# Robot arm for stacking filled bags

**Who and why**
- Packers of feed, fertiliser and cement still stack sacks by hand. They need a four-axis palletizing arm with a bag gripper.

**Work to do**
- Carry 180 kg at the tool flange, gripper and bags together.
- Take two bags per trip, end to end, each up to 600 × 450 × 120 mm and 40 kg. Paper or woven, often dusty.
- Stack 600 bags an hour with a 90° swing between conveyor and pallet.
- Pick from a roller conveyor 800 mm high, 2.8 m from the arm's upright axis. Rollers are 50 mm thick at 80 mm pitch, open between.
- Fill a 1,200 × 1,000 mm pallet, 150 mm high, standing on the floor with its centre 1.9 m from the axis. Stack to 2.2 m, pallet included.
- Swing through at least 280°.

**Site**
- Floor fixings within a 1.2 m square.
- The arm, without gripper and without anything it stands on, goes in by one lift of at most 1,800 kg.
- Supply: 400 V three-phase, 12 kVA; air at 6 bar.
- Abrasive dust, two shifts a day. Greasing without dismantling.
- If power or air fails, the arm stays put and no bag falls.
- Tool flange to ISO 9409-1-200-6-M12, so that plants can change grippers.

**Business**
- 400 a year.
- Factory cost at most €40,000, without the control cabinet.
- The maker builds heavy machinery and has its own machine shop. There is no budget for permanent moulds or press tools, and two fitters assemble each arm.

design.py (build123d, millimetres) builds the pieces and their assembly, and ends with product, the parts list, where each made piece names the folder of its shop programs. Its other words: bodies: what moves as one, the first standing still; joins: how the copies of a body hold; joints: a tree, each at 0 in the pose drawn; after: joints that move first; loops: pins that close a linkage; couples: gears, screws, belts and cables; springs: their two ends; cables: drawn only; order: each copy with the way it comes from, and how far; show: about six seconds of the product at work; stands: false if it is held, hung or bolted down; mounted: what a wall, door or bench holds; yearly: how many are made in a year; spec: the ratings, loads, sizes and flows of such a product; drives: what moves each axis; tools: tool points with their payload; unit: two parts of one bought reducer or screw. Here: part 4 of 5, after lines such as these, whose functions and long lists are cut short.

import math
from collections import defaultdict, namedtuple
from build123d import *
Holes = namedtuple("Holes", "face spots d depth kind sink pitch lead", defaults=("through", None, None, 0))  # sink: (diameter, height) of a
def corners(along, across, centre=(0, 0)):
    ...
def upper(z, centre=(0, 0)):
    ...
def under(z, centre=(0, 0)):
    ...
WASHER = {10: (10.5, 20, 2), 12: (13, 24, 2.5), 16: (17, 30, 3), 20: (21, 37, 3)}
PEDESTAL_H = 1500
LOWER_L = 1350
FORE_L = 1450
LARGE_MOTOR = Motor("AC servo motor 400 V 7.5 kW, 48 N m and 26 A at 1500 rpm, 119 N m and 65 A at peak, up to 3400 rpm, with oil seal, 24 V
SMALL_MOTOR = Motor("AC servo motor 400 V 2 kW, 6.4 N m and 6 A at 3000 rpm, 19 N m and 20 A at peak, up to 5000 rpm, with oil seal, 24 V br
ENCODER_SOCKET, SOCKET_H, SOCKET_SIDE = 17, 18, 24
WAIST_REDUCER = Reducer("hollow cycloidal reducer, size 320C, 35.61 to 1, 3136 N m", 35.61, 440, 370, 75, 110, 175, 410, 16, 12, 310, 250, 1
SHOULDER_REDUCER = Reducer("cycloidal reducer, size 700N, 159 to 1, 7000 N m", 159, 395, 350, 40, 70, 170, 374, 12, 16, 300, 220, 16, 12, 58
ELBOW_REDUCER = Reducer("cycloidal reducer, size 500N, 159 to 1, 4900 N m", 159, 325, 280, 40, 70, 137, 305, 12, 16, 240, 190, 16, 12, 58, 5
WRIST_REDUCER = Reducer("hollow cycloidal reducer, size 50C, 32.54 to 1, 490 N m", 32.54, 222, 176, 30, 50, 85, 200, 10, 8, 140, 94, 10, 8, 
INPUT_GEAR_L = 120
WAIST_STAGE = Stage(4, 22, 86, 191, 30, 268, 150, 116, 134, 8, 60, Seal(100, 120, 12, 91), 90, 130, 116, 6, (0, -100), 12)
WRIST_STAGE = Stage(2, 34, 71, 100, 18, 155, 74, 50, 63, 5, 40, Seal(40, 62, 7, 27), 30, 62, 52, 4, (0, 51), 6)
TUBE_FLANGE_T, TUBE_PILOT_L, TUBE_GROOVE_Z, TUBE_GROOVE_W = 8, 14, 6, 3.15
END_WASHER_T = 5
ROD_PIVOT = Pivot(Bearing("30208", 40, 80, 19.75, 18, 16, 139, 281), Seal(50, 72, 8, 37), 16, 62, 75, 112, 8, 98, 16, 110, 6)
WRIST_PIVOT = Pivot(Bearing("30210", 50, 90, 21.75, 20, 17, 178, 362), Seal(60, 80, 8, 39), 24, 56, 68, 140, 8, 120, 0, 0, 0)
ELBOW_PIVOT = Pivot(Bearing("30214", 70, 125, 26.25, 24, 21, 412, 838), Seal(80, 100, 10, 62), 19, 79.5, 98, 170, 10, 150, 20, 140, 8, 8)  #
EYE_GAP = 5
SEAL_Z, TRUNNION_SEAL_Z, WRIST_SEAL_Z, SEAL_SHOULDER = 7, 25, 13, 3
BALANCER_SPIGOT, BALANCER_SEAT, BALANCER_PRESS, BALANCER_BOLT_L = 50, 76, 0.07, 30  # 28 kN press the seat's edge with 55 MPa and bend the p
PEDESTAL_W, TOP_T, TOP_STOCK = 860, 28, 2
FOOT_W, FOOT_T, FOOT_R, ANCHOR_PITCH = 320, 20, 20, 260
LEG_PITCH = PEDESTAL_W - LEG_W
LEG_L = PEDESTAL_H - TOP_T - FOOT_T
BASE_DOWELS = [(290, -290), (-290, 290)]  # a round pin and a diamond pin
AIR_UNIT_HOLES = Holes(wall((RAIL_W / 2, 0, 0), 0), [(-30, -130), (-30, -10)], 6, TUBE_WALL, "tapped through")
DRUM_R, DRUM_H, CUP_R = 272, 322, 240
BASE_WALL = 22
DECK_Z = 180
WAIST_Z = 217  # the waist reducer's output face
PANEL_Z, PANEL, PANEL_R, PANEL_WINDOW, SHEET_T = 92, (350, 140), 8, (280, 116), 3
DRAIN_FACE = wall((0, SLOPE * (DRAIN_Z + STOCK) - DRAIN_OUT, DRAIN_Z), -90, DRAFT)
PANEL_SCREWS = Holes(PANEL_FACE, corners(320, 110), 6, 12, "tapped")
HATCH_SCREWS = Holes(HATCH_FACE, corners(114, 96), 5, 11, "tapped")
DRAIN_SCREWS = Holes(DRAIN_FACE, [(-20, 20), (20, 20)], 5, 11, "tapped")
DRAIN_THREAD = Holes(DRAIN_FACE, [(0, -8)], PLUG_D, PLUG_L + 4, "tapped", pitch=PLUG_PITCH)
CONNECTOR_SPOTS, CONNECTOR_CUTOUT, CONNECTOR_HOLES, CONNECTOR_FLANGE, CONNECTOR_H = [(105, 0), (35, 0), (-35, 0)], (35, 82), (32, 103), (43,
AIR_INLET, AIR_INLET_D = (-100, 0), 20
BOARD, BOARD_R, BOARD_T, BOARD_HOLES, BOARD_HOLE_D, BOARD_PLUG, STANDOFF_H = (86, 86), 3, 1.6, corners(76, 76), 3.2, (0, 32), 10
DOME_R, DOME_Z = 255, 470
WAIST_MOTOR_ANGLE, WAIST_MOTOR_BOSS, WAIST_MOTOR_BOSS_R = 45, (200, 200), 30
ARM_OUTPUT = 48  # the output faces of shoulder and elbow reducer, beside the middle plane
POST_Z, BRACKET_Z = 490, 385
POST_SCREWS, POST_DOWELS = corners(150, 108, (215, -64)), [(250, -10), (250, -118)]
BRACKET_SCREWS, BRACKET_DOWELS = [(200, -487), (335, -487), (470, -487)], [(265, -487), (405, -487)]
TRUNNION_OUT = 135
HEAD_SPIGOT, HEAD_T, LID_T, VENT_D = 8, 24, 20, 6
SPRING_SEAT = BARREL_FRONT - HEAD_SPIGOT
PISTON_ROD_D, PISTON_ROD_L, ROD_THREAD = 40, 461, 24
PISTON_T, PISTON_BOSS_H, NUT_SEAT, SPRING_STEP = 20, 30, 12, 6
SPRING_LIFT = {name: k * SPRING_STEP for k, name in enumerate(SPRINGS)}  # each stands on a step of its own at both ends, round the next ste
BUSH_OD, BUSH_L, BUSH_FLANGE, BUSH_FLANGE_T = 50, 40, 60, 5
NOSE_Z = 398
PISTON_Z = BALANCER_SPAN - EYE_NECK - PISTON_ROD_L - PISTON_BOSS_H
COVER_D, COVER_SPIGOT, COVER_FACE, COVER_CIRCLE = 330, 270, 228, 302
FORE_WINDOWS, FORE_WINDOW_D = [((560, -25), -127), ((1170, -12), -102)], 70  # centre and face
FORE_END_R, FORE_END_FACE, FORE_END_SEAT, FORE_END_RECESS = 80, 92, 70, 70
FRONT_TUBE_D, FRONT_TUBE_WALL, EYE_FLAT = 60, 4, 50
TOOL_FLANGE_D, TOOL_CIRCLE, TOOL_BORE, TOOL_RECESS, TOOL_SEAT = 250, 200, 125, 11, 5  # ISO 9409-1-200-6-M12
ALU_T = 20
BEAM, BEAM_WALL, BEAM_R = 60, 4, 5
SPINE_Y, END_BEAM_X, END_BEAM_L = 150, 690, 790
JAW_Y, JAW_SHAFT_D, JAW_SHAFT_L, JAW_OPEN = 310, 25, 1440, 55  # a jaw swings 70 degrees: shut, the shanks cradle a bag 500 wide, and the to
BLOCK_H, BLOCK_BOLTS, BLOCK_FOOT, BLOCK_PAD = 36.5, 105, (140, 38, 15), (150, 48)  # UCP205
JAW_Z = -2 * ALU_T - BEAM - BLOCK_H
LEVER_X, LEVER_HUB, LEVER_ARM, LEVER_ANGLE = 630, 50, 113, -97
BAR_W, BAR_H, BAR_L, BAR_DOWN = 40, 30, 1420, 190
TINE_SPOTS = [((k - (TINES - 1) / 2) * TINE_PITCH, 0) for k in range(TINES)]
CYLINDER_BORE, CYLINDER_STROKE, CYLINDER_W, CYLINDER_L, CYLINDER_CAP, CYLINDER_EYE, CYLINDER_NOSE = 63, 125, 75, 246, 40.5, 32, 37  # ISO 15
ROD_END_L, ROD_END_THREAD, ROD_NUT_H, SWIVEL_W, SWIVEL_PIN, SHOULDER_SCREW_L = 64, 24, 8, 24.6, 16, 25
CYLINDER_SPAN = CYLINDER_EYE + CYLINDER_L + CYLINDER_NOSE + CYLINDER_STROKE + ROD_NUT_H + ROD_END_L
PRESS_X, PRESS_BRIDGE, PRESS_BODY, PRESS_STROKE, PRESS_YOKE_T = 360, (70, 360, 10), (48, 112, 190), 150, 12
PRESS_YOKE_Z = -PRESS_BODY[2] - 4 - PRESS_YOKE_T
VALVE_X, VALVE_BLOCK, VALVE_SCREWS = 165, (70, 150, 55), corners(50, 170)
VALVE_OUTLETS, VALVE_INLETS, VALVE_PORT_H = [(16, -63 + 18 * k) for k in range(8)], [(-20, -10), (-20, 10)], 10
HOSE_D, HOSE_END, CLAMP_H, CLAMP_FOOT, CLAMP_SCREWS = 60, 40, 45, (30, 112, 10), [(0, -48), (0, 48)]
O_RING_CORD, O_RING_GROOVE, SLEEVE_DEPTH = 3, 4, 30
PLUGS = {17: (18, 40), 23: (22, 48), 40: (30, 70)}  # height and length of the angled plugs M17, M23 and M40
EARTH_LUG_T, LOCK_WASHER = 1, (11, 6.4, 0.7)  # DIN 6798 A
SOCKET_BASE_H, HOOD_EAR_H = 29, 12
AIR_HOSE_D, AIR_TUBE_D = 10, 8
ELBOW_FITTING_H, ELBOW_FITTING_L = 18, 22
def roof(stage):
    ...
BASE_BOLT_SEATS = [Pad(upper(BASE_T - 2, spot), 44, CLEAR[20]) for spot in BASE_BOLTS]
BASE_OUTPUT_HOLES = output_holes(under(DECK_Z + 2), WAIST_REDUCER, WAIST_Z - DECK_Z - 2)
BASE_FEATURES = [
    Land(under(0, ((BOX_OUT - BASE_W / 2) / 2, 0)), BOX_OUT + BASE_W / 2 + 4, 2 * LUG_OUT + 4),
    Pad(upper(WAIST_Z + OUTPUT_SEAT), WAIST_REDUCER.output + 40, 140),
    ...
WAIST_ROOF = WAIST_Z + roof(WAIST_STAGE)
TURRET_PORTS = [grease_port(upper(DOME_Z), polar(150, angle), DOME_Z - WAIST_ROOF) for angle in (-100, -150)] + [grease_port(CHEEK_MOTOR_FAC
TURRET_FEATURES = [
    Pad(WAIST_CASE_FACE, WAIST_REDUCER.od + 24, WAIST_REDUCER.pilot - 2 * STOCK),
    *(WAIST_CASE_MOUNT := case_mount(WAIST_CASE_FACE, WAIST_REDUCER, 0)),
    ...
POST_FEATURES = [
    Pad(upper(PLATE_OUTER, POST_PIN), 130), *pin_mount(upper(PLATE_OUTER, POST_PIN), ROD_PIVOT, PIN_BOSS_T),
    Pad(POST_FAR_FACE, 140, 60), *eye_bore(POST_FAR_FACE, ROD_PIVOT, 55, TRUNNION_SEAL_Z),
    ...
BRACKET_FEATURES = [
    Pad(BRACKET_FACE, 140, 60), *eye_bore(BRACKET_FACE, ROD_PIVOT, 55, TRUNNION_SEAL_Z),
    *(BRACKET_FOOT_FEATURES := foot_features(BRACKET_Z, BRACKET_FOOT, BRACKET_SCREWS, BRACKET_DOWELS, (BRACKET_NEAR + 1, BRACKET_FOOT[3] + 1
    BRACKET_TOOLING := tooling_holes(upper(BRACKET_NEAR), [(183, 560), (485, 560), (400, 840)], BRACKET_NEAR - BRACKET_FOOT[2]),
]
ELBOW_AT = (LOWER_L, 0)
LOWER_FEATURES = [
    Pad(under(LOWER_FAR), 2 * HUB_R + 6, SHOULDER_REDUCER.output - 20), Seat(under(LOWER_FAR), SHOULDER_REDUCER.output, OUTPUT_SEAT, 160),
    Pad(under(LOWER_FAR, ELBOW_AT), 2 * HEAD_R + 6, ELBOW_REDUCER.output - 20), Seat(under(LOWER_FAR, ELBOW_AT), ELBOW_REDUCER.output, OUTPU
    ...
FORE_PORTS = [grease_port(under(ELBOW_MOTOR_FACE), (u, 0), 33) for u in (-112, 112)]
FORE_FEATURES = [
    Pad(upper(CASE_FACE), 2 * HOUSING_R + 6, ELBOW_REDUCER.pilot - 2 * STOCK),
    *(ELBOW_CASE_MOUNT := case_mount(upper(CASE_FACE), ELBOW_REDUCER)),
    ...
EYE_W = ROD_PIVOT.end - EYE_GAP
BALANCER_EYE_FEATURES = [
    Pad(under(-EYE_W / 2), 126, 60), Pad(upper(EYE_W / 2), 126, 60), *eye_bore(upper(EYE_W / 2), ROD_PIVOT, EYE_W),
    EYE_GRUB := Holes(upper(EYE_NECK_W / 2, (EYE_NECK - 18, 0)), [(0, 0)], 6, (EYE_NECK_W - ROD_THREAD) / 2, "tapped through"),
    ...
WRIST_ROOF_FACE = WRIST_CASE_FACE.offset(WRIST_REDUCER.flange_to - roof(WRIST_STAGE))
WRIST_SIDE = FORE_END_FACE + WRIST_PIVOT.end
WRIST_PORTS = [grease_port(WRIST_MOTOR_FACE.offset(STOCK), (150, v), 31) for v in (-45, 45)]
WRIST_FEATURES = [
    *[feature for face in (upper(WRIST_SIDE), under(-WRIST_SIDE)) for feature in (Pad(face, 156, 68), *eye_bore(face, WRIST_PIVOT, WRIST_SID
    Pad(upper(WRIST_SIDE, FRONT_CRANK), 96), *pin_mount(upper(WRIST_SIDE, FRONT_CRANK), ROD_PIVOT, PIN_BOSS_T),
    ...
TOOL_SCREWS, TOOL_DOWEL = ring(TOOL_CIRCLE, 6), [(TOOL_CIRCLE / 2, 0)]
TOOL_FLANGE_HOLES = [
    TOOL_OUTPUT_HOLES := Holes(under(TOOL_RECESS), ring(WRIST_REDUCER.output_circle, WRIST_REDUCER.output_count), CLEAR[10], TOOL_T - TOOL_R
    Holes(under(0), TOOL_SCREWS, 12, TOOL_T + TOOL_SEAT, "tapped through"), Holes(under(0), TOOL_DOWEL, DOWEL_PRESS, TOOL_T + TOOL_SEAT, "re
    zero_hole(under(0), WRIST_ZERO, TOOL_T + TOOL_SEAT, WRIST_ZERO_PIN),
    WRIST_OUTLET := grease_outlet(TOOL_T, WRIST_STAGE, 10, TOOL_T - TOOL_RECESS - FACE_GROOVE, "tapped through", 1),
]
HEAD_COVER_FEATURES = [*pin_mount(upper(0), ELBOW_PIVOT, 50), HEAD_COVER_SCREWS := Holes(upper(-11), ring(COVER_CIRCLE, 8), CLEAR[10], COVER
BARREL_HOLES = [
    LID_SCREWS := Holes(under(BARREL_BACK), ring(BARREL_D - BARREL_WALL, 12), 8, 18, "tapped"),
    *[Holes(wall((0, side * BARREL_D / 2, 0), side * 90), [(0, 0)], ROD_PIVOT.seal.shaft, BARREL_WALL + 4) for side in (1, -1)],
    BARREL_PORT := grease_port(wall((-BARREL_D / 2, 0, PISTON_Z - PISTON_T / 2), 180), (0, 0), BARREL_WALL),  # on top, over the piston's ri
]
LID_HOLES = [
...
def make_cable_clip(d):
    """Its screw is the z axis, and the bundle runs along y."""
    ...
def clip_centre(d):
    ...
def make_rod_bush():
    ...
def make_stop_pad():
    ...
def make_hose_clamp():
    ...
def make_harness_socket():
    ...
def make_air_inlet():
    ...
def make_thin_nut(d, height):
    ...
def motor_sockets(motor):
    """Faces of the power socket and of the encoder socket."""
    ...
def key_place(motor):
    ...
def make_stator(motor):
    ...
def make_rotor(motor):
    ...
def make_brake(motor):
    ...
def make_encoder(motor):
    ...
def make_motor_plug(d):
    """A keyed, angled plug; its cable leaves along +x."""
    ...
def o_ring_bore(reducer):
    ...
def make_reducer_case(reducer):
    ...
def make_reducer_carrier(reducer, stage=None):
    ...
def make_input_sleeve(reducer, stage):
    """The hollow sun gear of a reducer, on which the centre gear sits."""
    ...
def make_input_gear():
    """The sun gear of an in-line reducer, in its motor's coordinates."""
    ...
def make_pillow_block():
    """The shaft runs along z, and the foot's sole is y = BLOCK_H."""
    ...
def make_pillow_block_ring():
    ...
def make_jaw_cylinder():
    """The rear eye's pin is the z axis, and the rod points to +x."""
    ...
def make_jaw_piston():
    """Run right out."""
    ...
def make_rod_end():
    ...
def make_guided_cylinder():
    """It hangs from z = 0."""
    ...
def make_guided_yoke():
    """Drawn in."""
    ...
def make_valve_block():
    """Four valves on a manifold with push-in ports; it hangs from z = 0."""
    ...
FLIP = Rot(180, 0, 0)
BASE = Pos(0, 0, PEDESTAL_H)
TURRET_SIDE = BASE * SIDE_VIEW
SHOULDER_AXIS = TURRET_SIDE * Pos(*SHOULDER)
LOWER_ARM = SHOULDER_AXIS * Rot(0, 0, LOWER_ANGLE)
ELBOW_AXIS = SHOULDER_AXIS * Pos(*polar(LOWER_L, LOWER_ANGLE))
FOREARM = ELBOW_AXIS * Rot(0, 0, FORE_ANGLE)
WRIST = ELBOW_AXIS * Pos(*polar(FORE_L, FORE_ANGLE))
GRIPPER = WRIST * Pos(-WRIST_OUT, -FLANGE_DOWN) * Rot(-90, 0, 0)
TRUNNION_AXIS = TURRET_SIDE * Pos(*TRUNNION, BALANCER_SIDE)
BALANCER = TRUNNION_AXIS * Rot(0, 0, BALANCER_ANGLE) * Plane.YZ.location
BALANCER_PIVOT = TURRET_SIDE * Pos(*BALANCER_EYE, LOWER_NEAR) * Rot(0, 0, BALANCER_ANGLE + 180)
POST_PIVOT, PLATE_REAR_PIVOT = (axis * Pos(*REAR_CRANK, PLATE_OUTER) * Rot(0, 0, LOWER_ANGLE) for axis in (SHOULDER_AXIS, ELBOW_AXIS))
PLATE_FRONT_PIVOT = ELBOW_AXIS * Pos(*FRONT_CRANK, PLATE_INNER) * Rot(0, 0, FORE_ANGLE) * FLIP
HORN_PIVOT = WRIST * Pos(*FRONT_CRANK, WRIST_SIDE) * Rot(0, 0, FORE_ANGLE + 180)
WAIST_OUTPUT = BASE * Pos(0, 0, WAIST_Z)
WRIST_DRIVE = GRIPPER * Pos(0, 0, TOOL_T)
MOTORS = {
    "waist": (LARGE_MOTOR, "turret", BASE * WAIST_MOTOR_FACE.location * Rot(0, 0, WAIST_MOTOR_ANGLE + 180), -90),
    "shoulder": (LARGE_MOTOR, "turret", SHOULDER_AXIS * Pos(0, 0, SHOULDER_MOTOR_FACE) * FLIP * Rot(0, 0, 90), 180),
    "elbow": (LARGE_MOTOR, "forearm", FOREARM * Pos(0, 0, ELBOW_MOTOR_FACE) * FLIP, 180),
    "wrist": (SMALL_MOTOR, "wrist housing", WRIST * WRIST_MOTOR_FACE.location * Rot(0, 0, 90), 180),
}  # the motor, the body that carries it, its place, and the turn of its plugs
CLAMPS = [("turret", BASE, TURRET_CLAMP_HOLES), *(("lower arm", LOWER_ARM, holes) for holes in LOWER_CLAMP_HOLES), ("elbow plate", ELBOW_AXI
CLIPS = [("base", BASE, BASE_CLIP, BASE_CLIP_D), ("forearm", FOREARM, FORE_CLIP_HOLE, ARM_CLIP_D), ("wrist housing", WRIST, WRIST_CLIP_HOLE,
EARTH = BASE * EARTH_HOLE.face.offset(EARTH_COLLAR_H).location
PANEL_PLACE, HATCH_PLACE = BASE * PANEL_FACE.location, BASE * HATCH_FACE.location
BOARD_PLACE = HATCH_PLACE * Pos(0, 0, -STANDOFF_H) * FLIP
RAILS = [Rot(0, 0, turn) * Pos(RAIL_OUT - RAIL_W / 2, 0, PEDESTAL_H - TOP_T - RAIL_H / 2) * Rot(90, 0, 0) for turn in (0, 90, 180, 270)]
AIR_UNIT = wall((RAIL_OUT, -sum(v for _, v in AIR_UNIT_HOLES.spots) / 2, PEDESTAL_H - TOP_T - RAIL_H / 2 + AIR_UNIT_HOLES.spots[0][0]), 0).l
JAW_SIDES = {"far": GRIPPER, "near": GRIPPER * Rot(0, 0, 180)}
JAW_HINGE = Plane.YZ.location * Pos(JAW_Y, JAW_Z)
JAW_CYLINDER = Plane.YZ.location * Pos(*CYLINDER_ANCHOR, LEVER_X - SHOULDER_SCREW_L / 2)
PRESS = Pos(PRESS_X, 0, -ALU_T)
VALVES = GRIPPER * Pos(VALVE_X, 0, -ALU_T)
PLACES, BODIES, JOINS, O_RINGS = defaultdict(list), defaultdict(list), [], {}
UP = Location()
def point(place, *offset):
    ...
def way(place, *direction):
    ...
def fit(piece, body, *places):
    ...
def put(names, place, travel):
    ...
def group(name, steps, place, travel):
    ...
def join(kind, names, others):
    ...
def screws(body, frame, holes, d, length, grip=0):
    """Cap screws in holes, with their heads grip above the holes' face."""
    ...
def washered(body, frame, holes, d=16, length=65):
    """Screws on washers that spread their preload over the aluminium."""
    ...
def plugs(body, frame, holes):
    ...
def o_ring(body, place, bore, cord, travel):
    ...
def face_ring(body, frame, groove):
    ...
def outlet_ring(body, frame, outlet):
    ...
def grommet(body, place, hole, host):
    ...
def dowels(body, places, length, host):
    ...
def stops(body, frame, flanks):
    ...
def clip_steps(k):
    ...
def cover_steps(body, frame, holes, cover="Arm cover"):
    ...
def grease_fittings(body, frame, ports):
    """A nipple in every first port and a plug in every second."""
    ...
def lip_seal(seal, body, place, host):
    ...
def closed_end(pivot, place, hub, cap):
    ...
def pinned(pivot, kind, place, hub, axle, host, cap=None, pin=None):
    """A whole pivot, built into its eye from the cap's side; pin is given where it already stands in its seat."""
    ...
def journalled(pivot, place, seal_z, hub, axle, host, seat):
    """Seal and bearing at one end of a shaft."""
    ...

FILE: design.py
def motor_steps(axis, frame, mount, gear, turn=0):
    """A motor with its gear, built aside, screwed on and plugged."""
    motor, body, place, plug_turn = MOTORS[axis]
    size, rotor, shaft = "Large" if motor is LARGE_MOTOR else "Small", f"{axis} rotor", place * Rot(0, 0, turn)
    unit = [name for part in ("stator", "brake", "encoder") for name in fit(f"{size} motor {part}", body, place)] + fit(f"{size} motor rotor", rotor, shaft)
    steps = [{"put": unit}, put(fit(f"{size} key", rotor, shaft * key_place(motor)), shaft * key_place(motor), 10), put(fit(gear, rotor, shaft), shaft * FLIP, motor.shaft_length)]
    if "pinion" in gear:
        end = shaft * under(-motor.shaft_length - 1).location
        length = 2 * motor.end_screw + 10 - motor.end_screw % 5 * 2
        steps += [put(fit(f"{gear} washer", rotor, end), end, 10), put(fit(f"Screw M{motor.end_screw}x{length}", rotor, end * Pos(0, 0, END_WASHER_T)), end, length + 2)]
    else:
        steps.append(put(fit("Screw M10x60", rotor, shaft * under(-INPUT_GEAR_L).location), shaft * FLIP, 62))
    sockets = [place * face.location * Rot(0, 0, plug_turn) for face in motor_sockets(motor)]
    return [
        face_ring(body, frame, mount[2]), *group(f"{axis} motor", steps, place, 150), screws(body, frame, mount[1], motor.screw, 40 if motor is LARGE_MOTOR else 25, motor.flange_t),
        *(put(fit(plug, body, socket), socket, 12) for plug, socket in zip((f"Motor plug M{motor.socket}", "Encoder plug"), sockets)),
    ]


def reducer_steps(name, reducer, case, carrier, stage=None, gear_place=None):
    """A reducer with its O-ring, and its centre gear if it has one; case and carrier are (body, place)."""
    unit = fit(f"{name} reducer case", *case) + fit(f"{name} reducer carrier", *carrier)
    seal = o_ring(case[0], case[1] * Pos(0, 0, reducer.flange_to + 8 + O_RING_GROOVE / 2), o_ring_bore(reducer), O_RING_CORD, reducer.length)
    if not stage:
        return [{"put": unit}, seal]
    body, seat = f"{name.lower()} gear", gear_place * Pos(0, 0, stage.z)
    return [{"put": unit + fit(f"{name} reducer sleeve", body, gear_place)}, seal, put(fit(f"{name} gear", body, seat), seat, 20), screws(body, seat, gear_holes(stage), stage.screw, 35 if stage is WAIST_STAGE else 25)]


def cable_tube_steps(name, body, place, stage, reducer, cord):
    """The tube, with the O-ring in the groove of its pilot."""
    tube = [{"put": fit(f"{name} cable tube", body, place)}, o_ring(body, place * Pos(0, 0, TUBE_GROOVE_Z + TUBE_GROOVE_W / 2), stage.seal.shaft, cord, roof(stage) + 30)]
    return [*group(f"{name.lower()} tube", tube, FLIP, roof(stage) + 45), screws(body, place, tube_holes(stage), stage.tube_screw, TUBE_FLANGE_T + 2 * stage.tube_screw)]


def pedestal_steps():
    spots = corners(LEG_PITCH, LEG_PITCH)
    top = fit("Top plate", "base", Pos(0, 0, PEDESTAL_H - TOP_T))
    legs = fit("Pedestal leg", "base", *(Pos(*spot, FOOT_T + LEG_L / 2) for spot in spots))
    rails = fit("Rear rail", "base", RAILS[0]) + fit("Pedestal rail", "base", *RAILS[1:])
    feet = fit("Pedestal foot", "base", *(Pos(*spot) for spot in spots))
    join("weld", legs + rails, top)  # MAG fillet welds
    for k in range(4):
        join("weld", [rails[k]], [legs[k - 1], legs[k]])
        join("weld", [feet[k]], [legs[k]])
    first, second = (BASE * Pos(*spot, -TOP_T + 2) for spot in BASE_DOWELS)
    diamond = fit("Diamond pin", "base", second * Rot(0, 0, -45))
    join("press", diamond, top)
    return [{"put": top}, put(legs, FLIP, 50), put(rails, FLIP, LEG_L), put(feet, FLIP, 50), dowels("base", [first], 60, top), put(diamond, UP, 62)]


def waist_steps():
    turret, case = fit("Turret", "turret", BASE), WAIST_OUTPUT * Rot(0, 0, 180 / WAIST_REDUCER.case_count)
    aside = [
        {"put": turret},
        put(lip_seal(WAIST_STAGE.seal, "turret", BASE * under(WAIST_ROOF + WAIST_STAGE.seal.width + 2).location, turret), FLIP, 160),
        *group("waist reducer", reducer_steps("Waist", WAIST_REDUCER, ("turret", case), ("base", WAIST_OUTPUT), WAIST_STAGE, WAIST_OUTPUT * Rot(0, 0, WAIST_MOTOR_ANGLE)), FLIP, 140),
        screws("turret", BASE, WAIST_CASE_MOUNT[1], 16, 60, WAIST_REDUCER.flange_to - WAIST_REDUCER.flange_from),
        *cable_tube_steps("Waist", "base", WAIST_OUTPUT, WAIST_STAGE, WAIST_REDUCER, 2.5),
        *group("base", [{"put": fit("Base", "base", BASE)}, *stops("base", BASE, WAIST_BUFFERS), outlet_ring("base", BASE, WAIST_OUTLET), plugs("base", BASE, BASE_PLUGS), *clip_steps(0)], FLIP, 140),
        screws("base", BASE, BASE_OUTPUT_HOLES, 16, 60),
    ]
    bolts = [BASE * seat.face.location for seat in BASE_BOLT_SEATS]
    return [
        *group("waist", aside, UP, 60),
        *(put(fit("Washer M20", "base", place), UP, 20) for place in bolts),
        *(put(fit("Bolt M20x60", "base", place * Pos(0, 0, WASHER[20][2])), UP, 70) for place in bolts),
        *grease_fittings("turret", BASE, TURRET_PORTS),
        *motor_steps("waist", BASE, WAIST_MOTOR_MOUNT, "Waist pinion", 180 / WAIST_STAGE.pinion_teeth),
    ]


def arm_steps():
    output, flange_t = Pos(0, 0, ARM_OUTPUT) * FLIP, SHOULDER_REDUCER.flange_to - SHOULDER_REDUCER.flange_from
    head = LOWER_ARM * Pos(*ELBOW_AT)
    forearm = [
        {"put": fit("Forearm", "forearm", FOREARM)},
        *group("elbow reducer", reducer_steps("Elbow", ELBOW_REDUCER, ("forearm", FOREARM * output), ("lower arm", head * output)), FOREARM, 90),
        screws("forearm", FOREARM, ELBOW_CASE_MOUNT[1], 12, 50, flange_t),
        *stops("forearm", FOREARM, ELBOW_BUFFERS),
        *grease_fittings("forearm", FOREARM, FORE_PORTS),
        *motor_steps("elbow", FOREARM, ELBOW_MOTOR_MOUNT, "Elbow input gear"),
    ]
    arm, pin = fit("Lower arm", "lower arm", LOWER_ARM), fit("Balancer pin", "lower arm", BALANCER_PIVOT)
    join("press", pin, arm)
    lower_arm = [
        {"put": arm},
        put(pin, BALANCER_PIVOT, BALANCER_SEAT),  # under a press, with an anvil behind the boss
        *stops("lower arm", LOWER_ARM, SHOULDER_BUFFERS),
        plugs("lower arm", LOWER_ARM, LOWER_PLUGS),
        *(face_ring("lower arm", LOWER_ARM, groove) for groove in OUTPUT_GROOVES),
        *(step for holes in LOWER_WINDOW_SCREWS for step in cover_steps("lower arm", LOWER_ARM, holes)),
    ]
    return [
        *group("shoulder reducer", reducer_steps("Shoulder", SHOULDER_REDUCER, ("turret", SHOULDER_AXIS * output), ("lower arm", LOWER_ARM * output)), LOWER_ARM, 130),
        screws("turret", BASE, SHOULDER_CASE_MOUNT[1], 12, 50, flange_t),
        *motor_steps("shoulder", BASE, SHOULDER_MOTOR_MOUNT, "Shoulder input gear"),
        *group("lower arm", lower_arm, LOWER_ARM, 80),
        *washered("lower arm", LOWER_ARM, SHOULDER_OUTPUT_HOLES),
        *group("forearm", forearm, FOREARM * FLIP, 80),
        *washered("lower arm", LOWER_ARM, ELBOW_OUTPUT_HOLES),
        put(fit("Head cover", "lower arm", head * Pos(0, 0, COVER_FACE)), head, 40),
        screws("lower arm", head * Pos(0, 0, COVER_FACE), HEAD_COVER_SCREWS, 10, 30),
    ]


def balancer_steps():
    ends = [TRUNNION_AXIS * turn * Pos(0, 0, TRUNNION_OUT) for turn in (FLIP, UP)]
    barrel, head, stubs = fit("Balancer barrel", "barrel", BALANCER), fit("Barrel head", "barrel", BALANCER), fit("Trunnion", "barrel", *ends)
    bush, piston = fit("Rod bush", "barrel", BALANCER * Pos(0, 0, NOSE_Z)), BALANCER * Pos(0, 0, PISTON_Z)
    eye = fit("Balancer eye", "piston", BALANCER_PIVOT * Pos(0, 0, EYE_GAP + EYE_W / 2))
    post, bracket = fit("Rod post", "turret", TURRET_SIDE), fit("Balancer bracket", "turret", TURRET_SIDE)
    post_screws = screws("turret", TURRET_SIDE, POST_FOOT_FEATURES[1], 16, 60)["put"]
    join("weld", head + stubs, barrel)  # MAG
    join("press", bush, head)
    unit = [
        {"put": barrel}, put(head, BALANCER, 20), put(stubs[:1], ends[0], 20), put(stubs[1:], ends[1], 20), put(bush, BALANCER, BUSH_L),
        *(put(fit(name, "barrel", BALANCER * under(SPRING_SEAT - lift).location), BALANCER * FLIP, 480) for name, lift in SPRING_LIFT.items()),
        put(fit("Piston", "piston", piston), BALANCER * FLIP, 120),  # under a press
        put(fit("Piston rod", "piston", piston * Pos(0, 0, PISTON_BOSS_H)), BALANCER, 490),
        put(eye, BALANCER, 45),  # it holds the rod while the nut is tightened
        put(fit("Set screw", "piston", PLACES["Balancer eye"][0] * spots_of(EYE_GRUB, 6 - EYE_GRUB.depth)[0]), BALANCER_PIVOT, 20),
        put(fit(f"Lock nut M{ROD_THREAD}", "piston", piston * under(NUT_SEAT).location), BALANCER * FLIP, 90),
        put(fit("Barrel lid", "barrel", BALANCER * LID_SCREWS.face.location), BALANCER * FLIP, 20),
        screws("barrel", BALANCER, LID_SCREWS, 8, 35, LID_T),
        *grease_fittings("barrel", BALANCER, [BARREL_PORT]),
    ]
    return [
        put(post, UP, 30), dowels("turret", [BASE * Pos(*spot, POST_Z - 24) for spot in POST_DOWELS], 60, ["Turret-1"]),
        put(post_screws[:2], UP, 62), {"put": post_screws[2:], "path": [[0, 0, 62], [0, -600, 0]]},
        *group("balancer", unit, TURRET_SIDE, 400),  # with the rod jacked out, so that the eye goes over its pin
        put(bracket, TURRET_SIDE, 130), dowels("turret", [BASE * Pos(*spot, BRACKET_Z - 24) for spot in BRACKET_DOWELS], 60, ["Turret-1"]), screws("turret", TURRET_SIDE, BRACKET_FOOT_FEATURES[1], 16, 60),
        *journalled(ROD_PIVOT, ends[0], TRUNNION_SEAL_Z, "turret", "barrel", post, stubs[:1]),  # each bearing is pressed on with an anvil on the other trunnion
        *journalled(ROD_PIVOT, ends[1], TRUNNION_SEAL_Z, "turret", "barrel", bracket, stubs[1:]),
        *closed_end(ROD_PIVOT, ends[0], "turret", "Rod cap"), *closed_end(ROD_PIVOT, ends[1], "turret", "Rod cap"),
        *pinned(ROD_PIVOT._replace(bolt_length=BALANCER_BOLT_L), "Rod", BALANCER_PIVOT, "piston", "lower arm", eye, pin=["Balancer pin-1"]),
        put(fit("Plug M20", "barrel", BALANCER * LID_SCREWS.face.location * JACK_THREAD.face.location), BALANCER * FLIP, 20),
    ]


def wrist_steps():
    housing, shaft = fit("Wrist housing", "wrist housing", WRIST), fit("Wrist shaft", "forearm", WRIST)
    join("press", shaft, ["Forearm-1"])
    aside = [
        {"put": housing},
        put(lip_seal(WRIST_STAGE.seal, "wrist housing", WRIST * WRIST_ROOF_FACE.offset(-WRIST_STAGE.seal.width - 2).location, housing), FLIP, 100),
        *group("wrist reducer", reducer_steps("Wrist", WRIST_REDUCER, ("wrist housing", WRIST_DRIVE), ("gripper", WRIST_DRIVE), WRIST_STAGE, WRIST_DRIVE * Rot(0, 0, 180)), FLIP, 90),
        screws("wrist housing", WRIST, WRIST_CASE_MOUNT[1], 10, 40, WRIST_REDUCER.flange_to - WRIST_REDUCER.flange_from),
        *cable_tube_steps("Wrist", "gripper", WRIST_DRIVE, WRIST_STAGE, WRIST_REDUCER, 2),
        *group("tool flange", [{"put": fit("Tool flange", "gripper", GRIPPER)}, outlet_ring("gripper", GRIPPER, WRIST_OUTLET)], FLIP, 30),
        put(fit("Drain plug", "gripper", GRIPPER * under(TOOL_RECESS, WRIST_STAGE.drain).location), FLIP, 20),
        screws("gripper", GRIPPER, TOOL_OUTPUT_HOLES, 10, 30),
        *grease_fittings("wrist housing", WRIST, WRIST_PORTS),
        *motor_steps("wrist", WRIST, WRIST_MOTOR_MOUNT, "Wrist pinion", -90 + 180 / WRIST_STAGE.pinion_teeth),
        *cover_steps("wrist housing", WRIST, MESH_COVER_SCREWS, "Wrist cover"),
    ]
    near, far = (WRIST * turn * Pos(0, 0, FORE_END_FACE) for turn in (UP, FLIP))
    steps = [*group("wrist", aside, FLIP, 450), put(shaft, WRIST, 2 * WRIST_SIDE), put(fit("Wrist spacer", "forearm", far), far, 80)]
    for end in (near, far):  # each bearing is pressed on with an anvil on the shaft's other end, before the caps shut it in
        steps += journalled(WRIST_PIVOT, end, WRIST_SEAL_Z, "wrist housing", "forearm", housing, shaft)
    for end in (near, far):
        steps += closed_end(WRIST_PIVOT, end, "wrist housing", "Wrist cap")
    return steps


def levelling_steps():
    middle, hub = Pos(0, 0, EYE_GAP + EYE_W / 2), ELBOW_AXIS * Pos(0, 0, COVER_FACE)
    plate, rear = fit("Elbow plate", "elbow plate", ELBOW_AXIS), fit("Rear rod", "rear rod", POST_PIVOT * middle)
    along = PLATE_FRONT_PIVOT * middle * Plane.YZ.offset(EYE_FLAT).location
    tube, eyes = fit("Front rod tube", "front rod", along), fit("Front rod eye", "front rod", PLATE_FRONT_PIVOT * middle, HORN_PIVOT * middle)
    join("weld", eyes, tube)  # MAG
    return [
        put(plate, hub, 40), *pinned(ELBOW_PIVOT, "Elbow", hub, "elbow plate", "lower arm", plate),
        put(rear, hub, 40), *pinned(ROD_PIVOT, "Rod", POST_PIVOT, "rear rod", "turret", rear), *pinned(ROD_PIVOT, "Rod", PLATE_REAR_PIVOT, "rear rod", "elbow plate", rear),
        *group("front rod", [{"put": tube}, put(eyes[:1], along * FLIP, 20), put(eyes[1:], along, 20)], FOREARM * Rot(90, 0, 0), 160),
        *pinned(ROD_PIVOT, "Rod", PLATE_FRONT_PIVOT, "front rod", "elbow plate", eyes[:1]),
        *pinned(ROD_PIVOT, "Rod", HORN_PIVOT, "front rod", "wrist housing", eyes[1:], "Horn cap"),
    ]


def jaw_steps(name, side):
    hinge, body = side * JAW_HINGE, f"{name} jaw"
    jaw, cylinder = hinge * Rot(0, 0, JAW_OPEN), side * JAW_CYLINDER
    bar, inward = jaw * Pos(0, -BAR_DOWN), side * Rot(0, -90, 0)
    levers, blocks = [jaw * Pos(0, 0, z - ALU_T / 2) for z, _ in LEVER_SPOTS], [hinge * turn * Pos(0, 0, END_BEAM_X) for turn in (UP, Rot(0, 180, 0))]
    shaft = fit("Jaw shaft", body, jaw)
    pins = fit("Spring pin", body, *(lever * spots_of(LEVER_CROSS_PIN, -LEVER_HUB)[0] for lever in levers))
    join("press", pins, shaft)
    rake = [
        {"put": fit("Jaw bar", body, bar)},
        put(fit("Tine", body, *(bar * Pos(0, BAR_H / 2, z) for z, _ in TINE_SPOTS)), jaw * Rot(90, 0, 0), 40),
        screws(body, bar, TINE_SCREWS, TINE_THREAD.d, 25),
        put(fit("Jaw lever", body, *levers), jaw * Rot(-90, 0, 0), 40),
        *(screws(body, lever, LEVER_BOLT, 8, 80) for lever in levers),
        put(fit("Lock nut M8", body, *(lever * spots_of(LEVER_BOLT, -2 * FORK_OUT)[0] * FLIP for lever in levers)), jaw * Rot(0, -90, 0), 16),
        put(shaft, jaw, JAW_SHAFT_L), put(pins, jaw * Rot(0, 90, 0), LEVER_HUB + 2),
    ]
    for block in blocks:
        grub = block * spots_of(BLOCK_GRUB, 6 - BLOCK_GRUB.depth)[0]
        rake += [put(fit("Pillow block", "gripper", block) + fit("Pillow block ring", body, block), block, 60), put(fit("Set screw", body, grub), grub, 10)]
    nut = cylinder * Plane.YZ.offset(CYLINDER_SPAN - ROD_END_L - ROD_NUT_H).location
    ram = [{"put": fit("Jaw cylinder", f"{name} cylinder", cylinder) + fit("Jaw piston", f"{name} piston", cylinder)}, put(fit("Rod nut", f"{name} piston", nut), nut, 35), put(fit("Rod end", f"{name} piston", cylinder * Pos(CYLINDER_SPAN, 0)), nut, 35)]
    pin_face = under(SHOULDER_SCREW_L / 2).location
    return [
        *group(body, rake, FLIP, 60),
        put(fit("Washer M10", "gripper", *(side * Pos(x, JAW_Y, JAW_Z + BLOCK_H) * Rot(0, 0, 90) * spot for x in (END_BEAM_X, -END_BEAM_X) for spot in spots_of(BLOCK_PAD_HOLES, BLOCK_FOOT[2]))), FLIP, 10),
        *(screws("gripper", side * Pos(x, JAW_Y, JAW_Z + BLOCK_H) * Rot(0, 0, 90), BLOCK_PAD_HOLES, 10, 35, BLOCK_FOOT[2] + WASHER[10][2]) for x in (END_BEAM_X, -END_BEAM_X)),
        *group(f"{name} cylinder", ram, FLIP, 60),
        put(fit("Shoulder screw", "gripper", cylinder * pin_face) + fit("Shoulder screw", body, cylinder * Pos(CYLINDER_SPAN, 0) * pin_face), inward, 45),
    ]


def gripper_steps():
    level = -ALU_T - BEAM / 2
    adapter = fit("Adapter plate", "gripper", GRIPPER * Pos(0, 0, -ALU_T))
    spines = fit("Spine", "gripper", *(side * Plane.YZ.location * Pos(SPINE_Y, level) for side in JAW_SIDES.values()))
    beams = fit("End beam", "gripper", *(side * Pos(END_BEAM_X, 0, level) * Rot(90, 0, 0) for side in JAW_SIDES.values()))
    bridges = fit("Bridge", "gripper", *(side * PRESS for side in JAW_SIDES.values()))
    pads = fit("Bearing pad", "gripper", *(side * Pos(END_BEAM_X, y, JAW_Z + BLOCK_H) * Rot(0, 0, 90) for side in JAW_SIDES.values() for y in (JAW_Y, -JAW_Y)))
    lugs = fit("Cylinder lug", "gripper", *(side * Plane.YZ.offset(LEVER_X).location for side in JAW_SIDES.values()))
    join("weld", adapter + beams + bridges + lugs, spines)  # TIG
    for k in range(2):
        join("weld", pads[2 * k : 2 * k + 2], [beams[k]])
    aside = [{"put": adapter}, put(spines, FLIP, 20), put(beams, FLIP, 70), put(bridges, UP, 20), put(pads + lugs, FLIP, 20), put(fit("Valve block", "gripper", VALVES), FLIP, 70), screws("gripper", GRIPPER * Pos(0, 0, -ALU_T), VALVE_HOLES, 5, 25, 8)]
    for name, side in JAW_SIDES.items():
        aside += jaw_steps(name, side)
    for name, side in zip(("rear", "front"), JAW_SIDES.values()):
        press, body = side * PRESS, f"{name} hold-down"
        aside += [
            put(fit("Guided cylinder", "gripper", press) + fit("Guided yoke", body, press), FLIP, 70), screws("gripper", press, PRESS_THREADS, 8, 25, PRESS_BRIDGE[2]),
            put(fit("Hold down plate", body, press * Pos(0, 0, PRESS_YOKE_Z - SHEET_T)), FLIP, 30), screws(body, press, YOKE_THREADS, 8, 16, SHEET_T),
        ]
    return [
        put(fit("Centring ring", "gripper", GRIPPER), FLIP, 20), dowels("gripper", [GRIPPER * under(ALU_T, TOOL_DOWEL[0]).location], 40, ["Tool flange-1"]),
        *group("gripper", aside, FLIP, 40), *washered("gripper", GRIPPER * Pos(0, 0, -ALU_T), ADAPTER_SCREWS, 12, 45),
    ]

def dress_steps():
    """Hose clamps, clips, covers, earth, connector panel, battery board and air unit."""
    steps = []
    for body, frame, holes in CLAMPS:
        steps += [put(fit("Hose clamp", body, frame * holes.face.location), frame * holes.face.location, 20), screws(body, frame, holes, 6, 20, CLAMP_FOOT[2])]
    sockets, inlet = [PANEL_PLACE * Pos(*spot, SHEET_T) for spot in CONNECTOR_SPOTS], PANEL_PLACE * Pos(*AIR_INLET)
    hoods = [socket * Pos(0, 0, SOCKET_BASE_H) for socket in sockets]
    panel = [
        {"put": fit("Connector panel", "base", PANEL_PLACE)}, put(fit("Harness socket", "base", *sockets[:2]) + fit("Signal socket", "base", sockets[2]), PANEL_PLACE, 20), screws("base", PANEL_PLACE, CONNECTOR_SCREWS, 4, 16, 5),
        put(fit("Lock nut M4", "base", *(PANEL_PLACE * spot * FLIP for spot in spots_of(CONNECTOR_SCREWS, -SHEET_T))), inlet * FLIP, 20),
        put(fit("Air inlet", "base", inlet * Pos(0, 0, SHEET_T)), inlet, 30), put(fit("Air inlet nut", "base", inlet * FLIP), inlet * FLIP, 30),
    ]
    board = [
        {"put": fit("Battery cover", "base", HATCH_PLACE)},
        put(fit("Standoff", "base", *(HATCH_PLACE * Pos(*spot, -STANDOFF_H) for spot in BOARD_HOLES)), BOARD_PLACE, 10), screws("base", HATCH_PLACE, Holes(upper(SHEET_T), BOARD_HOLES, 3, 0), 3, 8),
        put(fit("Battery board", "base", BOARD_PLACE), BOARD_PLACE, 10), screws("base", BOARD_PLACE, Holes(upper(BOARD_T), BOARD_HOLES, 3, 0), 3, 6),
    ]
    return steps + [
        *cover_steps("forearm", FOREARM, FORE_HATCH_SCREWS), *clip_steps(1), *clip_steps(2),
        put(fit("Earth stud", "base", BASE * EARTH_HOLE.face.location), UP, 12), put(fit("Ring terminal", "base", EARTH), UP, 15),
        put(fit("Lock washer", "base", EARTH * Pos(0, 0, EARTH_LUG_T)), UP, 15), put(fit("Lock nut M6", "base", EARTH * Pos(0, 0, EARTH_LUG_T + LOCK_WASHER[2])), UP, 15),
        *(grommet("forearm", FOREARM * under(face, centre).location, FORE_WINDOW_D, ["Forearm-1"]) for centre, face in FORE_WINDOWS),
        grommet("base", WAIST_OUTPUT * Pos(0, 0, tube_steps(WAIST_STAGE, WAIST_REDUCER).outer[-1][2]), WAIST_STAGE.tube_bore, ["Waist cable tube-1"]),
        put(fit("Plug M20", "base", BASE * spots_of(DRAIN_THREAD, -1)[0]), DRAIN_FACE.location, 20),
        put(fit("Drain cover", "base", BASE * DRAIN_FACE.location), DRAIN_FACE.location, 20), screws("base", BASE, DRAIN_SCREWS, 5, 12, SHEET_T),
        *group("panel", panel, PANEL_PLACE, 40), screws("base", BASE, PANEL_SCREWS, 6, 12, SHEET_T),
        put(fit("Harness plug", "base", *hoods[:2]) + fit("Signal plug", "base", hoods[2]), PANEL_PLACE, 20), *(screws("base", socket, HOOD_THREADS, 6, 20, HOOD_EAR_H) for socket in sockets),
        *group("battery", board, HATCH_PLACE, 50), screws("base", BASE, HATCH_SCREWS, 5, 12, SHEET_T),
        put(fit("Air unit", "base", AIR_UNIT), AIR_UNIT, 20), screws("base", RAILS[0], AIR_UNIT_HOLES, 6, 12, 3),
    ]


ORDER = [*pedestal_steps(), *waist_steps(), *arm_steps(), *balancer_steps(), *wrist_steps(), *levelling_steps(), *gripper_steps(), *dress_steps()]


# Harness: a waypoint is a body, a point and a heading

POWER_D, WRIST_POWER_D, SIGNAL_D, SWITCH_LEAD_D, EARTH_D, BATTERY_LEAD_D, TRUNK_D = 16, 11, 8, 4, 5, 1.6, 28
Lead = namedtuple("Lead", "d panel waist hose clip", defaults=(None,))  # its spot on the connector panel, in the waist's tube, in the hose and in the clips at the wrist
(POWER_U, _), (ARM_POWER_U, _), (SIGNAL_U, _) = CONNECTOR_SPOTS
LEADS = {
    "shoulder power": Lead(POWER_D, (POWER_U, -27), (-15, 7), None), "shoulder encoder": Lead(SIGNAL_D, (SIGNAL_U, -22), (-19, -6), None),
    "waist power": Lead(POWER_D, (POWER_U, 27), (15, 7), None), "waist encoder": Lead(SIGNAL_D, (SIGNAL_U, 26), (19, -6), None),
    "elbow power": Lead(POWER_D, (ARM_POWER_U, -8), (0, 16), (-13, -7)), "elbow encoder": Lead(SIGNAL_D, (SIGNAL_U, -10), (-11, -12), (-14, 9)),
    "wrist power": Lead(WRIST_POWER_D, (ARM_POWER_U, 9), (0, 1), (4, -12), (0, -6.5)), "wrist encoder": Lead(SIGNAL_D, (SIGNAL_U, 2), (-2, -9), (0, 6), (-8, 1)),
    "gripper": Lead(SIGNAL_D, (SIGNAL_U, 14), (10, -10), (15, 0), (8, 1)), "air": Lead(AIR_HOSE_D, AIR_INLET, (2, -19), (10, 14), (0, 7)),
}


def via(body, place, spot, heading):
    return [body, point(place, *spot), way(place, *Vector(heading).normalized())]


def cable(d, finish, *waypoints):
    return {"d": d, "finish": finish, "through": list(waypoints)}


def station(place, spot, heading, side):
    """A cross section of the hose, with z along it."""
    along = Vector(heading).normalized()
    return place * Plane(spot, x_dir=Vector(side) - along * along.dot(Vector(side)), z_dir=along).location


def clamp_station(k, along, sense, side):
    body, frame, holes = CLAMPS[k]
    return body, station(frame * holes.face.location, (along, 0, CLAMP_H), (sense, 0, 0), side)


# Every link holds the hose by its ribs. Between the clamps it bows out past the axes, 1,020 long at the shoulder, 1,000 up to the elbow plate and 1,200 on to the forearm,
# where the joints' ranges draw the clamps 930, 910 and 820 apart at most.
HOSE = [
    clamp_station(0, HOSE_END, -1, (0, 1, 0)),
    clamp_station(0, 0, -1, (0, 1, 0)),
    ("turret", station(SHOULDER_AXIS, (70, -270, 345), (-1, 0.9, 0.4), (0, 0, -1))),
    ("lower arm", station(LOWER_ARM, (120, 20, 435), (1, 0, -0.15), (0, 0, -1))),
    clamp_station(1, 0, 1, (0, 0, -1)),
    clamp_station(2, 0, 1, (0, 0, -1)),
    ("lower arm", station(LOWER_ARM, (LOWER_L - 130, 25, 460), (1, 0.3, 0.3), (0, 0, -1))),
    clamp_station(3, 0, 1, (0, 0, -1)),
    ("elbow plate", station(ELBOW_AXIS, (-330, 470, 110), (0, 0, -1), (0, -1, 0))),
    ("forearm", station(FOREARM, (0, -210, -210), (1, 0.5, 0), (0, 0, 1))),
    clamp_station(4, 0, 1, (0, 0, -1)),
    clamp_station(4, HOSE_END, 1, (0, 0, -1)),
]


def plug_end(axis, k):
    """Into a motor's power plug (0) or encoder plug (1)."""
    motor, body, place, turn = MOTORS[axis]
    height, length = PLUGS[ENCODER_SOCKET if k else motor.socket]
    return via(body, place * motor_sockets(motor)[k].location * Rot(0, 0, turn), (length, 0, height), (-1, 0, 0))


def through_clip(k, u, v, sense=1):
    body, frame, hole, d = CLIPS[k]
    x, z = clip_centre(d)
    return via(body, frame * hole.face.location, (x + u, 0, z + v), (0, sense, 0))


def lead_way(name, lead):
    (x, y), (axis, _, kind) = lead.waist, name.partition(" ")
    k = kind == "encoder"
    run = [via("base", PANEL_PLACE, (*lead.panel, SHEET_T - (24 if name == "air" else 14)), (0, 0, -1)), via("base", BASE, (DRUM_R - BASE_WALL, y, DECK_Z - 54 + x), (-1, 0, 0.3)), through_clip(0, y, -x, -1)]
    run += [via("base", BASE, (x + 66, y, DECK_Z - 28 + x), (-1, 0, 0)), via("base", BASE, (x, y, WAIST_Z + x), (0, 0, 1)), via("turret", BASE, (x, y, DOME_Z - 10), (0, 0, 1))]
    if axis == "waist":
        return run + [plug_end(axis, k)]
    if axis == "shoulder":
        return run + [via("turret", BASE, (-15, 140, 595 + 22 * k), (0, 1, 0)), via("turret", BASE, (-30, 220 + 60 * k, 605 + 15 * k), (-0.4, 1, 0)), plug_end(axis, k)]
    u, v = lead.hose
    run += [via("turret", BASE, (30 - u, -110, 545 - v), (0.4, -1, -0.1)), via("turret", BASE, (90 - u, -240 + u / 2, 500 - v), (0, -1, -0.6))]
    run += [via(body, place, (u, v, 0), (0, 0, 1)) for body, place in HOSE]
    if axis == "elbow":
        return run + [via("forearm", FOREARM, (400, 10, -225 - 45 * k), (0, 1, -0.6)), via("forearm", FOREARM, (240, 140, -290 - 100 * k), (-1, 0, -0.2)), plug_end(axis, k)]
    (first, _), (second, _) = FORE_WINDOWS
    u, v = lead.clip
    run += [
        via("forearm", FOREARM, (first[0] + v, first[1] + u, -114), (1, 0, 1.3)), via("forearm", FOREARM, (860, u - 20, -v - 20), (1, 0, 0)), via("forearm", FOREARM, (second[0] - v, second[1] + u, -89 - v / 2), (1, 0, -1.5)),
        through_clip(1, u, v), via("forearm", FOREARM, (FORE_L - 95, u, -160 - v), (1, 0, -0.9)), via("wrist housing", WRIST, (-20 + u / 2, -u, -205 - v), (-1, -0.4, 0)), through_clip(2, u, v),
    ]
    if axis == "wrist":
        return run + [plug_end(axis, k)]
    inlet = VALVE_INLETS[name == "air"]
    across = math.copysign(6, inlet[1])
    return run + [
        via("wrist housing", GRIPPER, (25, 75 + across, 300 + across), (-0.3, -1, 0)), via("wrist housing", GRIPPER, (0, across, 175), (0, 0, -1)), via("gripper", GRIPPER, (0, across, -70), (0, 0, -1)),
        via("gripper", GRIPPER, (72, inlet[1], -152), (1, 0, 0)), via("gripper", VALVES, (*inlet, -VALVE_BLOCK[2] - VALVE_PORT_H), (0, 0, 1)),
    ]


def switch_leads():
    """From the reed switches of each cylinder to the valve block."""
    leads = []
    for (name, side), sense in zip(JAW_SIDES.items(), (1, -1)):
        jaw, press = (via("gripper", VALVES, (sense * VALVE_BLOCK[0] / 2, sense * y, -30), (-sense, 0, 0)) for y in (60, 40))
        leads += [
            cable(SWITCH_LEAD_D, "black rubber", via(f"{name} cylinder", side * JAW_CYLINDER, (CYLINDER_L / 2 + CYLINDER_EYE, CYLINDER_W / 2 - 2, 0), (0, 1, 0)), via("gripper", side, (PRESS_X, 80, -70), (-1, 0, 0.2)), jaw),
            cable(SWITCH_LEAD_D, "black rubber", via("gripper", side * PRESS, (-PRESS_BODY[0] / 2, 40, -45), (-1, 0, 0)), press),
        ]
    return leads


def air_tubes():
    """From the valve block to both ports of each cylinder."""
    jaws = [via(f"{name} cylinder", side * JAW_CYLINDER * port.location, (ELBOW_FITTING_L, 0, ELBOW_FITTING_H), (-1, 0, 0)) for name, side in JAW_SIDES.items() for port in JAW_PORTS]
    presses = [via("gripper", side * PRESS * port.location, (0, 0, ELBOW_FITTING_L), (0, 0, -1)) for side in JAW_SIDES.values() for port in PRESS_PORTS]
    runs = [(-1, -100, jaws[3]), (1, -76, jaws[0]), (-1, None, presses[3]), (1, None, presses[0]), (1, None, presses[1]), (-1, None, presses[2]), (-1, 76, jaws[2]), (1, 100, jaws[1])]
    return [
        cable(AIR_TUBE_D, "#2f6fd0 plastic", via("gripper", VALVES, (x, y, -VALVE_BLOCK[2] - VALVE_PORT_H), (0, 0, -1)), via("gripper", VALVES, (x + sense * 55, y, -122), (sense, 0, 0)),
              *([via("gripper", GRIPPER, (sense * PRESS_X, beside, -150), (sense, 0, 0))] if beside else []), end)
        for (x, y), (sense, beside, end) in zip(VALVE_OUTLETS, runs)
    ]


CABLES = [
    cable(HOSE_D, "#2b2d30 plastic", *(via(body, place, (0, 0, 0), (0, 0, 1)) for body, place in HOSE)),
    *(cable(lead.d, "#2f6fd0 plastic" if name == "air" else "black rubber", *lead_way(name, lead)) for name, lead in LEADS.items()),
    *air_tubes(),
    *switch_leads(),
    cable(EARTH_D, "#7fae2a plastic", via("base", EARTH, (26.5, 0, 3.4), (1, 0, 0)), via("base", BASE, (580, 170, 40), (0, 0.1, -1)), via("base", UP, (600, 330, 220), (0, 0, -1)), via("base", UP, (840, 330, EARTH_D / 2), (1, 0, 0))),
    cable(AIR_HOSE_D, "#2f6fd0 plastic", via("base", AIR_UNIT, (50, 0, 34), (1, 0, 0)), via("base", AIR_UNIT, (130, -120, 50), (0, -1, 0)), via("base", UP, (560, 210, 220), (0, 0, -1)), via("base", UP, (840, 210, AIR_HOSE_D / 2), (1, 0, 0))),
    *(cable(BATTERY_LEAD_D, f"{colour} plastic", via("base", BOARD_PLACE, (BOARD_PLUG[0] + pin, BOARD_PLUG[1], BOARD_T + 1), (0, 0, 1)), via("base", PANEL_PLACE, (-70, -36, pin - 80), (1, 0, 0)), via("base", PANEL_PLACE, (SIGNAL_U - pin, -34, SHEET_T - 14), (0, 0, 1)))
      for colour, pin in (("red", -1.25), ("black", 1.25))),
    cable(AIR_HOSE_D, "#2f6fd0 plastic", via("base", AIR_UNIT, (-50, 0, 34), (-1, 0, 0)), via("base", BASE, (575, -105, 10), (0.2, 0, 1)), via("base", PANEL_PLACE, (*AIR_INLET, SHEET_T + 20), (0, 0, -1))),
    *(cable(TRUNK_D, "black rubber", via("base", PANEL_PLACE, (u, v, SHEET_T + CONNECTOR_H), (0, 0, 1)), via("base", BASE, (735, u / 2 + 10, -30), (0, 0.2, -1)), via("base", BASE, (655, u / 3 + 165, -430), (-0.1, 0.2, -1)),
            via("base", UP, (630, u / 3 + 260, 220), (0, 0, -1)), via("base", UP, (840, u / 3 + 260, TRUNK_D / 2), (1, 0, 0))) for u, v in CONNECTOR_SPOTS),
]


def copies(piece, shape):
    return [place * shape for place in PLACES[piece]]


if __name__ == "__main__":
    assembly = Compound(children=[
        *copies("Top plate", make_top_plate()),  # Top plate
        *copies("Pedestal leg", make_pedestal_leg()),  # Pedestal leg
        *copies("Rear rail", make_rear_rail()),  # Rear rail
        *copies("Pedestal rail", make_pedestal_rail()),  # Pedestal rail
        *copies("Pedestal foot", make_pedestal_foot()),  # Pedestal foot
        *copies("Turret", make_turret()),  # Turret
        *copies("Seal 100x120", make_seal(WAIST_STAGE.seal)),  # Seal 100x120
        *copies("Waist reducer case", make_reducer_case(WAIST_REDUCER)),  # Waist reducer case
        *copies("Waist reducer carrier", make_reducer_carrier(WAIST_REDUCER, WAIST_STAGE)),  # Waist reducer carrier
        *copies("O ring 365", make_o_ring(365, 3)),  # O ring 365
        *copies("Waist reducer sleeve", make_input_sleeve(WAIST_REDUCER, WAIST_STAGE)),  # Waist reducer sleeve
        *copies("Waist gear", make_waist_gear()),  # Waist gear
        *copies("Waist cable tube", make_waist_cable_tube()),  # Waist cable tube
        *copies("O ring 100", make_o_ring(100, 2.5)),  # O ring 100
        *copies("Stop pad", make_stop_pad()),  # Stop pad
        *copies("Base", make_base()),  # Base
        *copies("Drain plug", make_drain_plug()),  # Drain plug
        *copies("Plug M20", make_large_plug()),  # Plug M20
        *copies("O ring 18", make_o_ring(18, 2)),  # O ring 18
        *copies("Cable clip 50", make_cable_clip(50)),  # Cable clip 50
        *copies("Grease nipple", make_grease_nipple()),  # Grease nipple
        *copies("Large motor stator", make_stator(LARGE_MOTOR)),  # Large motor stator
        *copies("Large motor brake", make_brake(LARGE_MOTOR)),  # Large motor brake
        *copies("Large motor encoder", make_encoder(LARGE_MOTOR)),  # Large motor encoder
        *copies("Large motor rotor", make_rotor(LARGE_MOTOR)),  # Large motor rotor
        *copies("Large key", make_key(LARGE_MOTOR)),  # Large key
        *copies("Waist pinion", make_waist_pinion()),  # Waist pinion
        *copies("Waist pinion washer", make_waist_pinion_washer()),  # Waist pinion washer
        *copies("O ring 118", make_o_ring(118, 2)),  # O ring 118
        *copies("Motor plug M40", make_motor_plug(40)),  # Motor plug M40
        *copies("Motor plug M23", make_motor_plug(23)),  # Motor plug M23
        *copies("Encoder plug", make_motor_plug(ENCODER_SOCKET)),  # Encoder plug
        *copies("Forearm", make_forearm()),  # Forearm
        *copies("Elbow reducer case", make_reducer_case(ELBOW_REDUCER)),  # Elbow reducer case
        *copies("Elbow reducer carrier", make_reducer_carrier(ELBOW_REDUCER)),  # Elbow reducer carrier
        *copies("O ring 275", make_o_ring(275, 3)),  # O ring 275
        *copies("Elbow input gear", make_input_gear()),  # Elbow input gear
        *copies("Lower arm", make_lower_arm()),  # Lower arm
        *copies("O ring 176", make_o_ring(176, 2)),  # O ring 176
        *copies("O ring 146", make_o_ring(146, 2)),  # O ring 146
        *copies("Arm cover", make_arm_cover()),  # Arm cover
        *copies("Shoulder reducer case", make_reducer_case(SHOULDER_REDUCER)),  # Shoulder reducer case
        *copies("Shoulder reducer carrier", make_reducer_carrier(SHOULDER_REDUCER)),  # Shoulder reducer carrier
        *copies("O ring 345", make_o_ring(345, 3)),  # O ring 345
        *copies("Shoulder input gear", make_input_gear()),  # Shoulder input gear
        *copies("Head cover", make_head_cover()),  # Head cover
        *copies("Balancer barrel", make_balancer_barrel()),  # Balancer barrel
        *copies("Barrel head", make_barrel_head()),  # Barrel head
        *copies("Trunnion", make_trunnion()),  # Trunnion
        *copies("Rod bush", make_rod_bush()),  # Rod bush
        *copies("Balancer eye", make_balancer_eye()),  # Balancer eye
        *copies("Rod post", make_rod_post()),  # Rod post
        *copies("Balancer bracket", make_balancer_bracket()),  # Balancer bracket
        *copies("Outer spring", make_outer_spring()),  # Outer spring
        *copies("Middle spring", make_middle_spring()),  # Middle spring
        *copies("Inner spring", make_inner_spring()),  # Inner spring
        *copies("Piston", make_piston()),  # Piston
        *copies("Piston rod", make_piston_rod()),  # Piston rod
        *copies("Set screw", make_set_screw()),  # Set screw
        *copies("Barrel lid", make_barrel_lid()),  # Barrel lid
        *copies("Seal 50x72", make_seal(ROD_PIVOT.seal)),  # Seal 50x72
        *copies("Bearing 30208 outer ring", make_outer_ring(ROD_PIVOT.bearing)),  # Bearing 30208 outer ring
        *copies("Bearing 30208 inner ring", make_inner_ring(ROD_PIVOT.bearing)),  # Bearing 30208 inner ring
        *copies("Shim 80", make_shim(ROD_PIVOT)),  # Shim 80
        *copies("Rod cap", make_rod_cap()),  # Rod cap
        *copies("Rod pin", make_rod_pin()),  # Rod pin
        *copies("Balancer pin", make_balancer_pin()),  # Balancer pin
        *copies("Rod spacer", make_rod_spacer()),  # Rod spacer
        *copies("Rod washer", make_rod_washer()),  # Rod washer
        *copies("Wrist housing", make_wrist_housing()),  # Wrist housing
        *copies("Wrist shaft", make_wrist_shaft()),  # Wrist shaft
        *copies("Wrist cover", make_wrist_cover()),  # Wrist cover
        *copies("Seal 40x62", make_seal(WRIST_STAGE.seal)),  # Seal 40x62
        *copies("Wrist reducer case", make_reducer_case(WRIST_REDUCER)),  # Wrist reducer case
        *copies("Wrist reducer carrier", make_reducer_carrier(WRIST_REDUCER, WRIST_STAGE)),  # Wrist reducer carrier
        *copies("O ring 171", make_o_ring(171, 3)),  # O ring 171
        *copies("Wrist reducer sleeve", make_input_sleeve(WRIST_REDUCER, WRIST_STAGE)),  # Wrist reducer sleeve
        *copies("Wrist gear", make_wrist_gear()),  # Wrist gear
        *copies("Wrist cable tube", make_wrist_cable_tube()),  # Wrist cable tube
        *copies("O ring 40", make_o_ring(40, 2)),  # O ring 40
        *copies("O ring 12", make_o_ring(12, 2)),  # O ring 12
        *copies("Tool flange", make_tool_flange()),  # Tool flange
        *copies("Small motor stator", make_stator(SMALL_MOTOR)),  # Small motor stator
        *copies("Small motor brake", make_brake(SMALL_MOTOR)),  # Small motor brake
        *copies("Small motor encoder", make_encoder(SMALL_MOTOR)),  # Small motor encoder
        *copies("Small motor rotor", make_rotor(SMALL_MOTOR)),  # Small motor rotor
        *copies("Small key", make_key(SMALL_MOTOR)),  # Small key
        *copies("Wrist pinion", make_wrist_pinion()),  # Wrist pinion
        *copies("Wrist pinion washer", make_wrist_pinion_washer()),  # Wrist pinion washer
        *copies("O ring 114", make_o_ring(114, 2)),  # O ring 114
        *copies("Wrist spacer", make_wrist_spacer()),  # Wrist spacer
        *copies("Seal 60x80", make_seal(WRIST_PIVOT.seal)),  # Seal 60x80
        *copies("Bearing 30210 outer ring", make_outer_ring(WRIST_PIVOT.bearing)),  # Bearing 30210 outer ring
        *copies("Bearing 30210 inner ring", make_inner_ring(WRIST_PIVOT.bearing)),  # Bearing 30210 inner ring
        *copies("Shim 90", make_shim(WRIST_PIVOT)),  # Shim 90
        *copies("Wrist cap", make_wrist_cap()),  # Wrist cap
        *copies("Elbow plate", make_elbow_plate()),  # Elbow plate
        *copies("Rear rod", make_rear_rod()),  # Rear rod
        *copies("Front rod tube", make_front_rod_tube()),  # Front rod tube
        *copies("Front rod eye", make_front_rod_eye()),  # Front rod eye
        *copies("Elbow pin", make_elbow_pin()),  # Elbow pin
        *copies("Seal 80x100", make_seal(ELBOW_PIVOT.seal)),  # Seal 80x100
        *copies("Bearing 30214 outer ring", make_outer_ring(ELBOW_PIVOT.bearing)),  # Bearing 30214 outer ring
        *copies("Bearing 30214 inner ring", make_inner_ring(ELBOW_PIVOT.bearing)),  # Bearing 30214 inner ring
        *copies("Elbow spacer", make_elbow_spacer()),  # Elbow spacer
        *copies("Elbow cup spacer", make_elbow_cup_spacer()),  # Elbow cup spacer
        *copies("Elbow washer", make_elbow_washer()),  # Elbow washer
        *copies("Shim 125", make_shim(ELBOW_PIVOT)),  # Shim 125
        *copies("Elbow cap", make_elbow_cap()),  # Elbow cap
        *copies("Horn cap", make_rod_cap()),  # Horn cap
        *copies("Adapter plate", make_adapter_plate()),  # Adapter plate
        *copies("Spine", make_spine()),  # Spine
        *copies("End beam", make_end_beam()),  # End beam
        *copies("Bridge", make_bridge()),  # Bridge
        *copies("Bearing pad", make_bearing_pad()),  # Bearing pad
        *copies("Cylinder lug", make_cylinder_lug()),  # Cylinder lug
        *copies("Valve block", make_valve_block()),  # Valve block
        *copies("Jaw shaft", make_jaw_shaft()),  # Jaw shaft
        *copies("Spring pin", make_spring_pin()),  # Spring pin
        *copies("Jaw bar", make_jaw_bar()),  # Jaw bar
        *copies("Tine", make_tine()),  # Tine
        *copies("Jaw lever", make_jaw_lever()),  # Jaw lever
        *copies("Pillow block", make_pillow_block()),  # Pillow block
        *copies("Pillow block ring", make_pillow_block_ring()),  # Pillow block ring
        *copies("Jaw cylinder", make_jaw_cylinder()),  # Jaw cylinder
        *copies("Jaw piston", make_jaw_piston()),  # Jaw piston
        *copies("Rod nut", make_thin_nut(16, ROD_NUT_H)),  # Rod nut
        *copies("Rod end", make_rod_end()),  # Rod end
        *copies("Shoulder screw", make_shoulder_screw()),  # Shoulder screw
        *copies("Guided cylinder", make_guided_cylinder()),  # Guided cylinder
        *copies("Guided yoke", make_guided_yoke()),  # Guided yoke
        *copies("Hold down plate", make_hold_down_plate()),  # Hold down plate
        *copies("Centring ring", make_centring_ring()),  # Centring ring
        *copies("Hose clamp", make_hose_clamp()),  # Hose clamp
        *copies("Connector panel", make_connector_panel()),  # Connector panel
        *copies("Harness socket", make_harness_socket()),  # Harness socket
        *copies("Signal socket", make_harness_socket()),  # Signal socket
        *copies("Air inlet", make_air_inlet()),  # Air inlet
        *copies("Air inlet nut", make_thin_nut(AIR_INLET_D, 3)),  # Air inlet nut
        *copies("Battery cover", make_battery_cover()),  # Battery cover
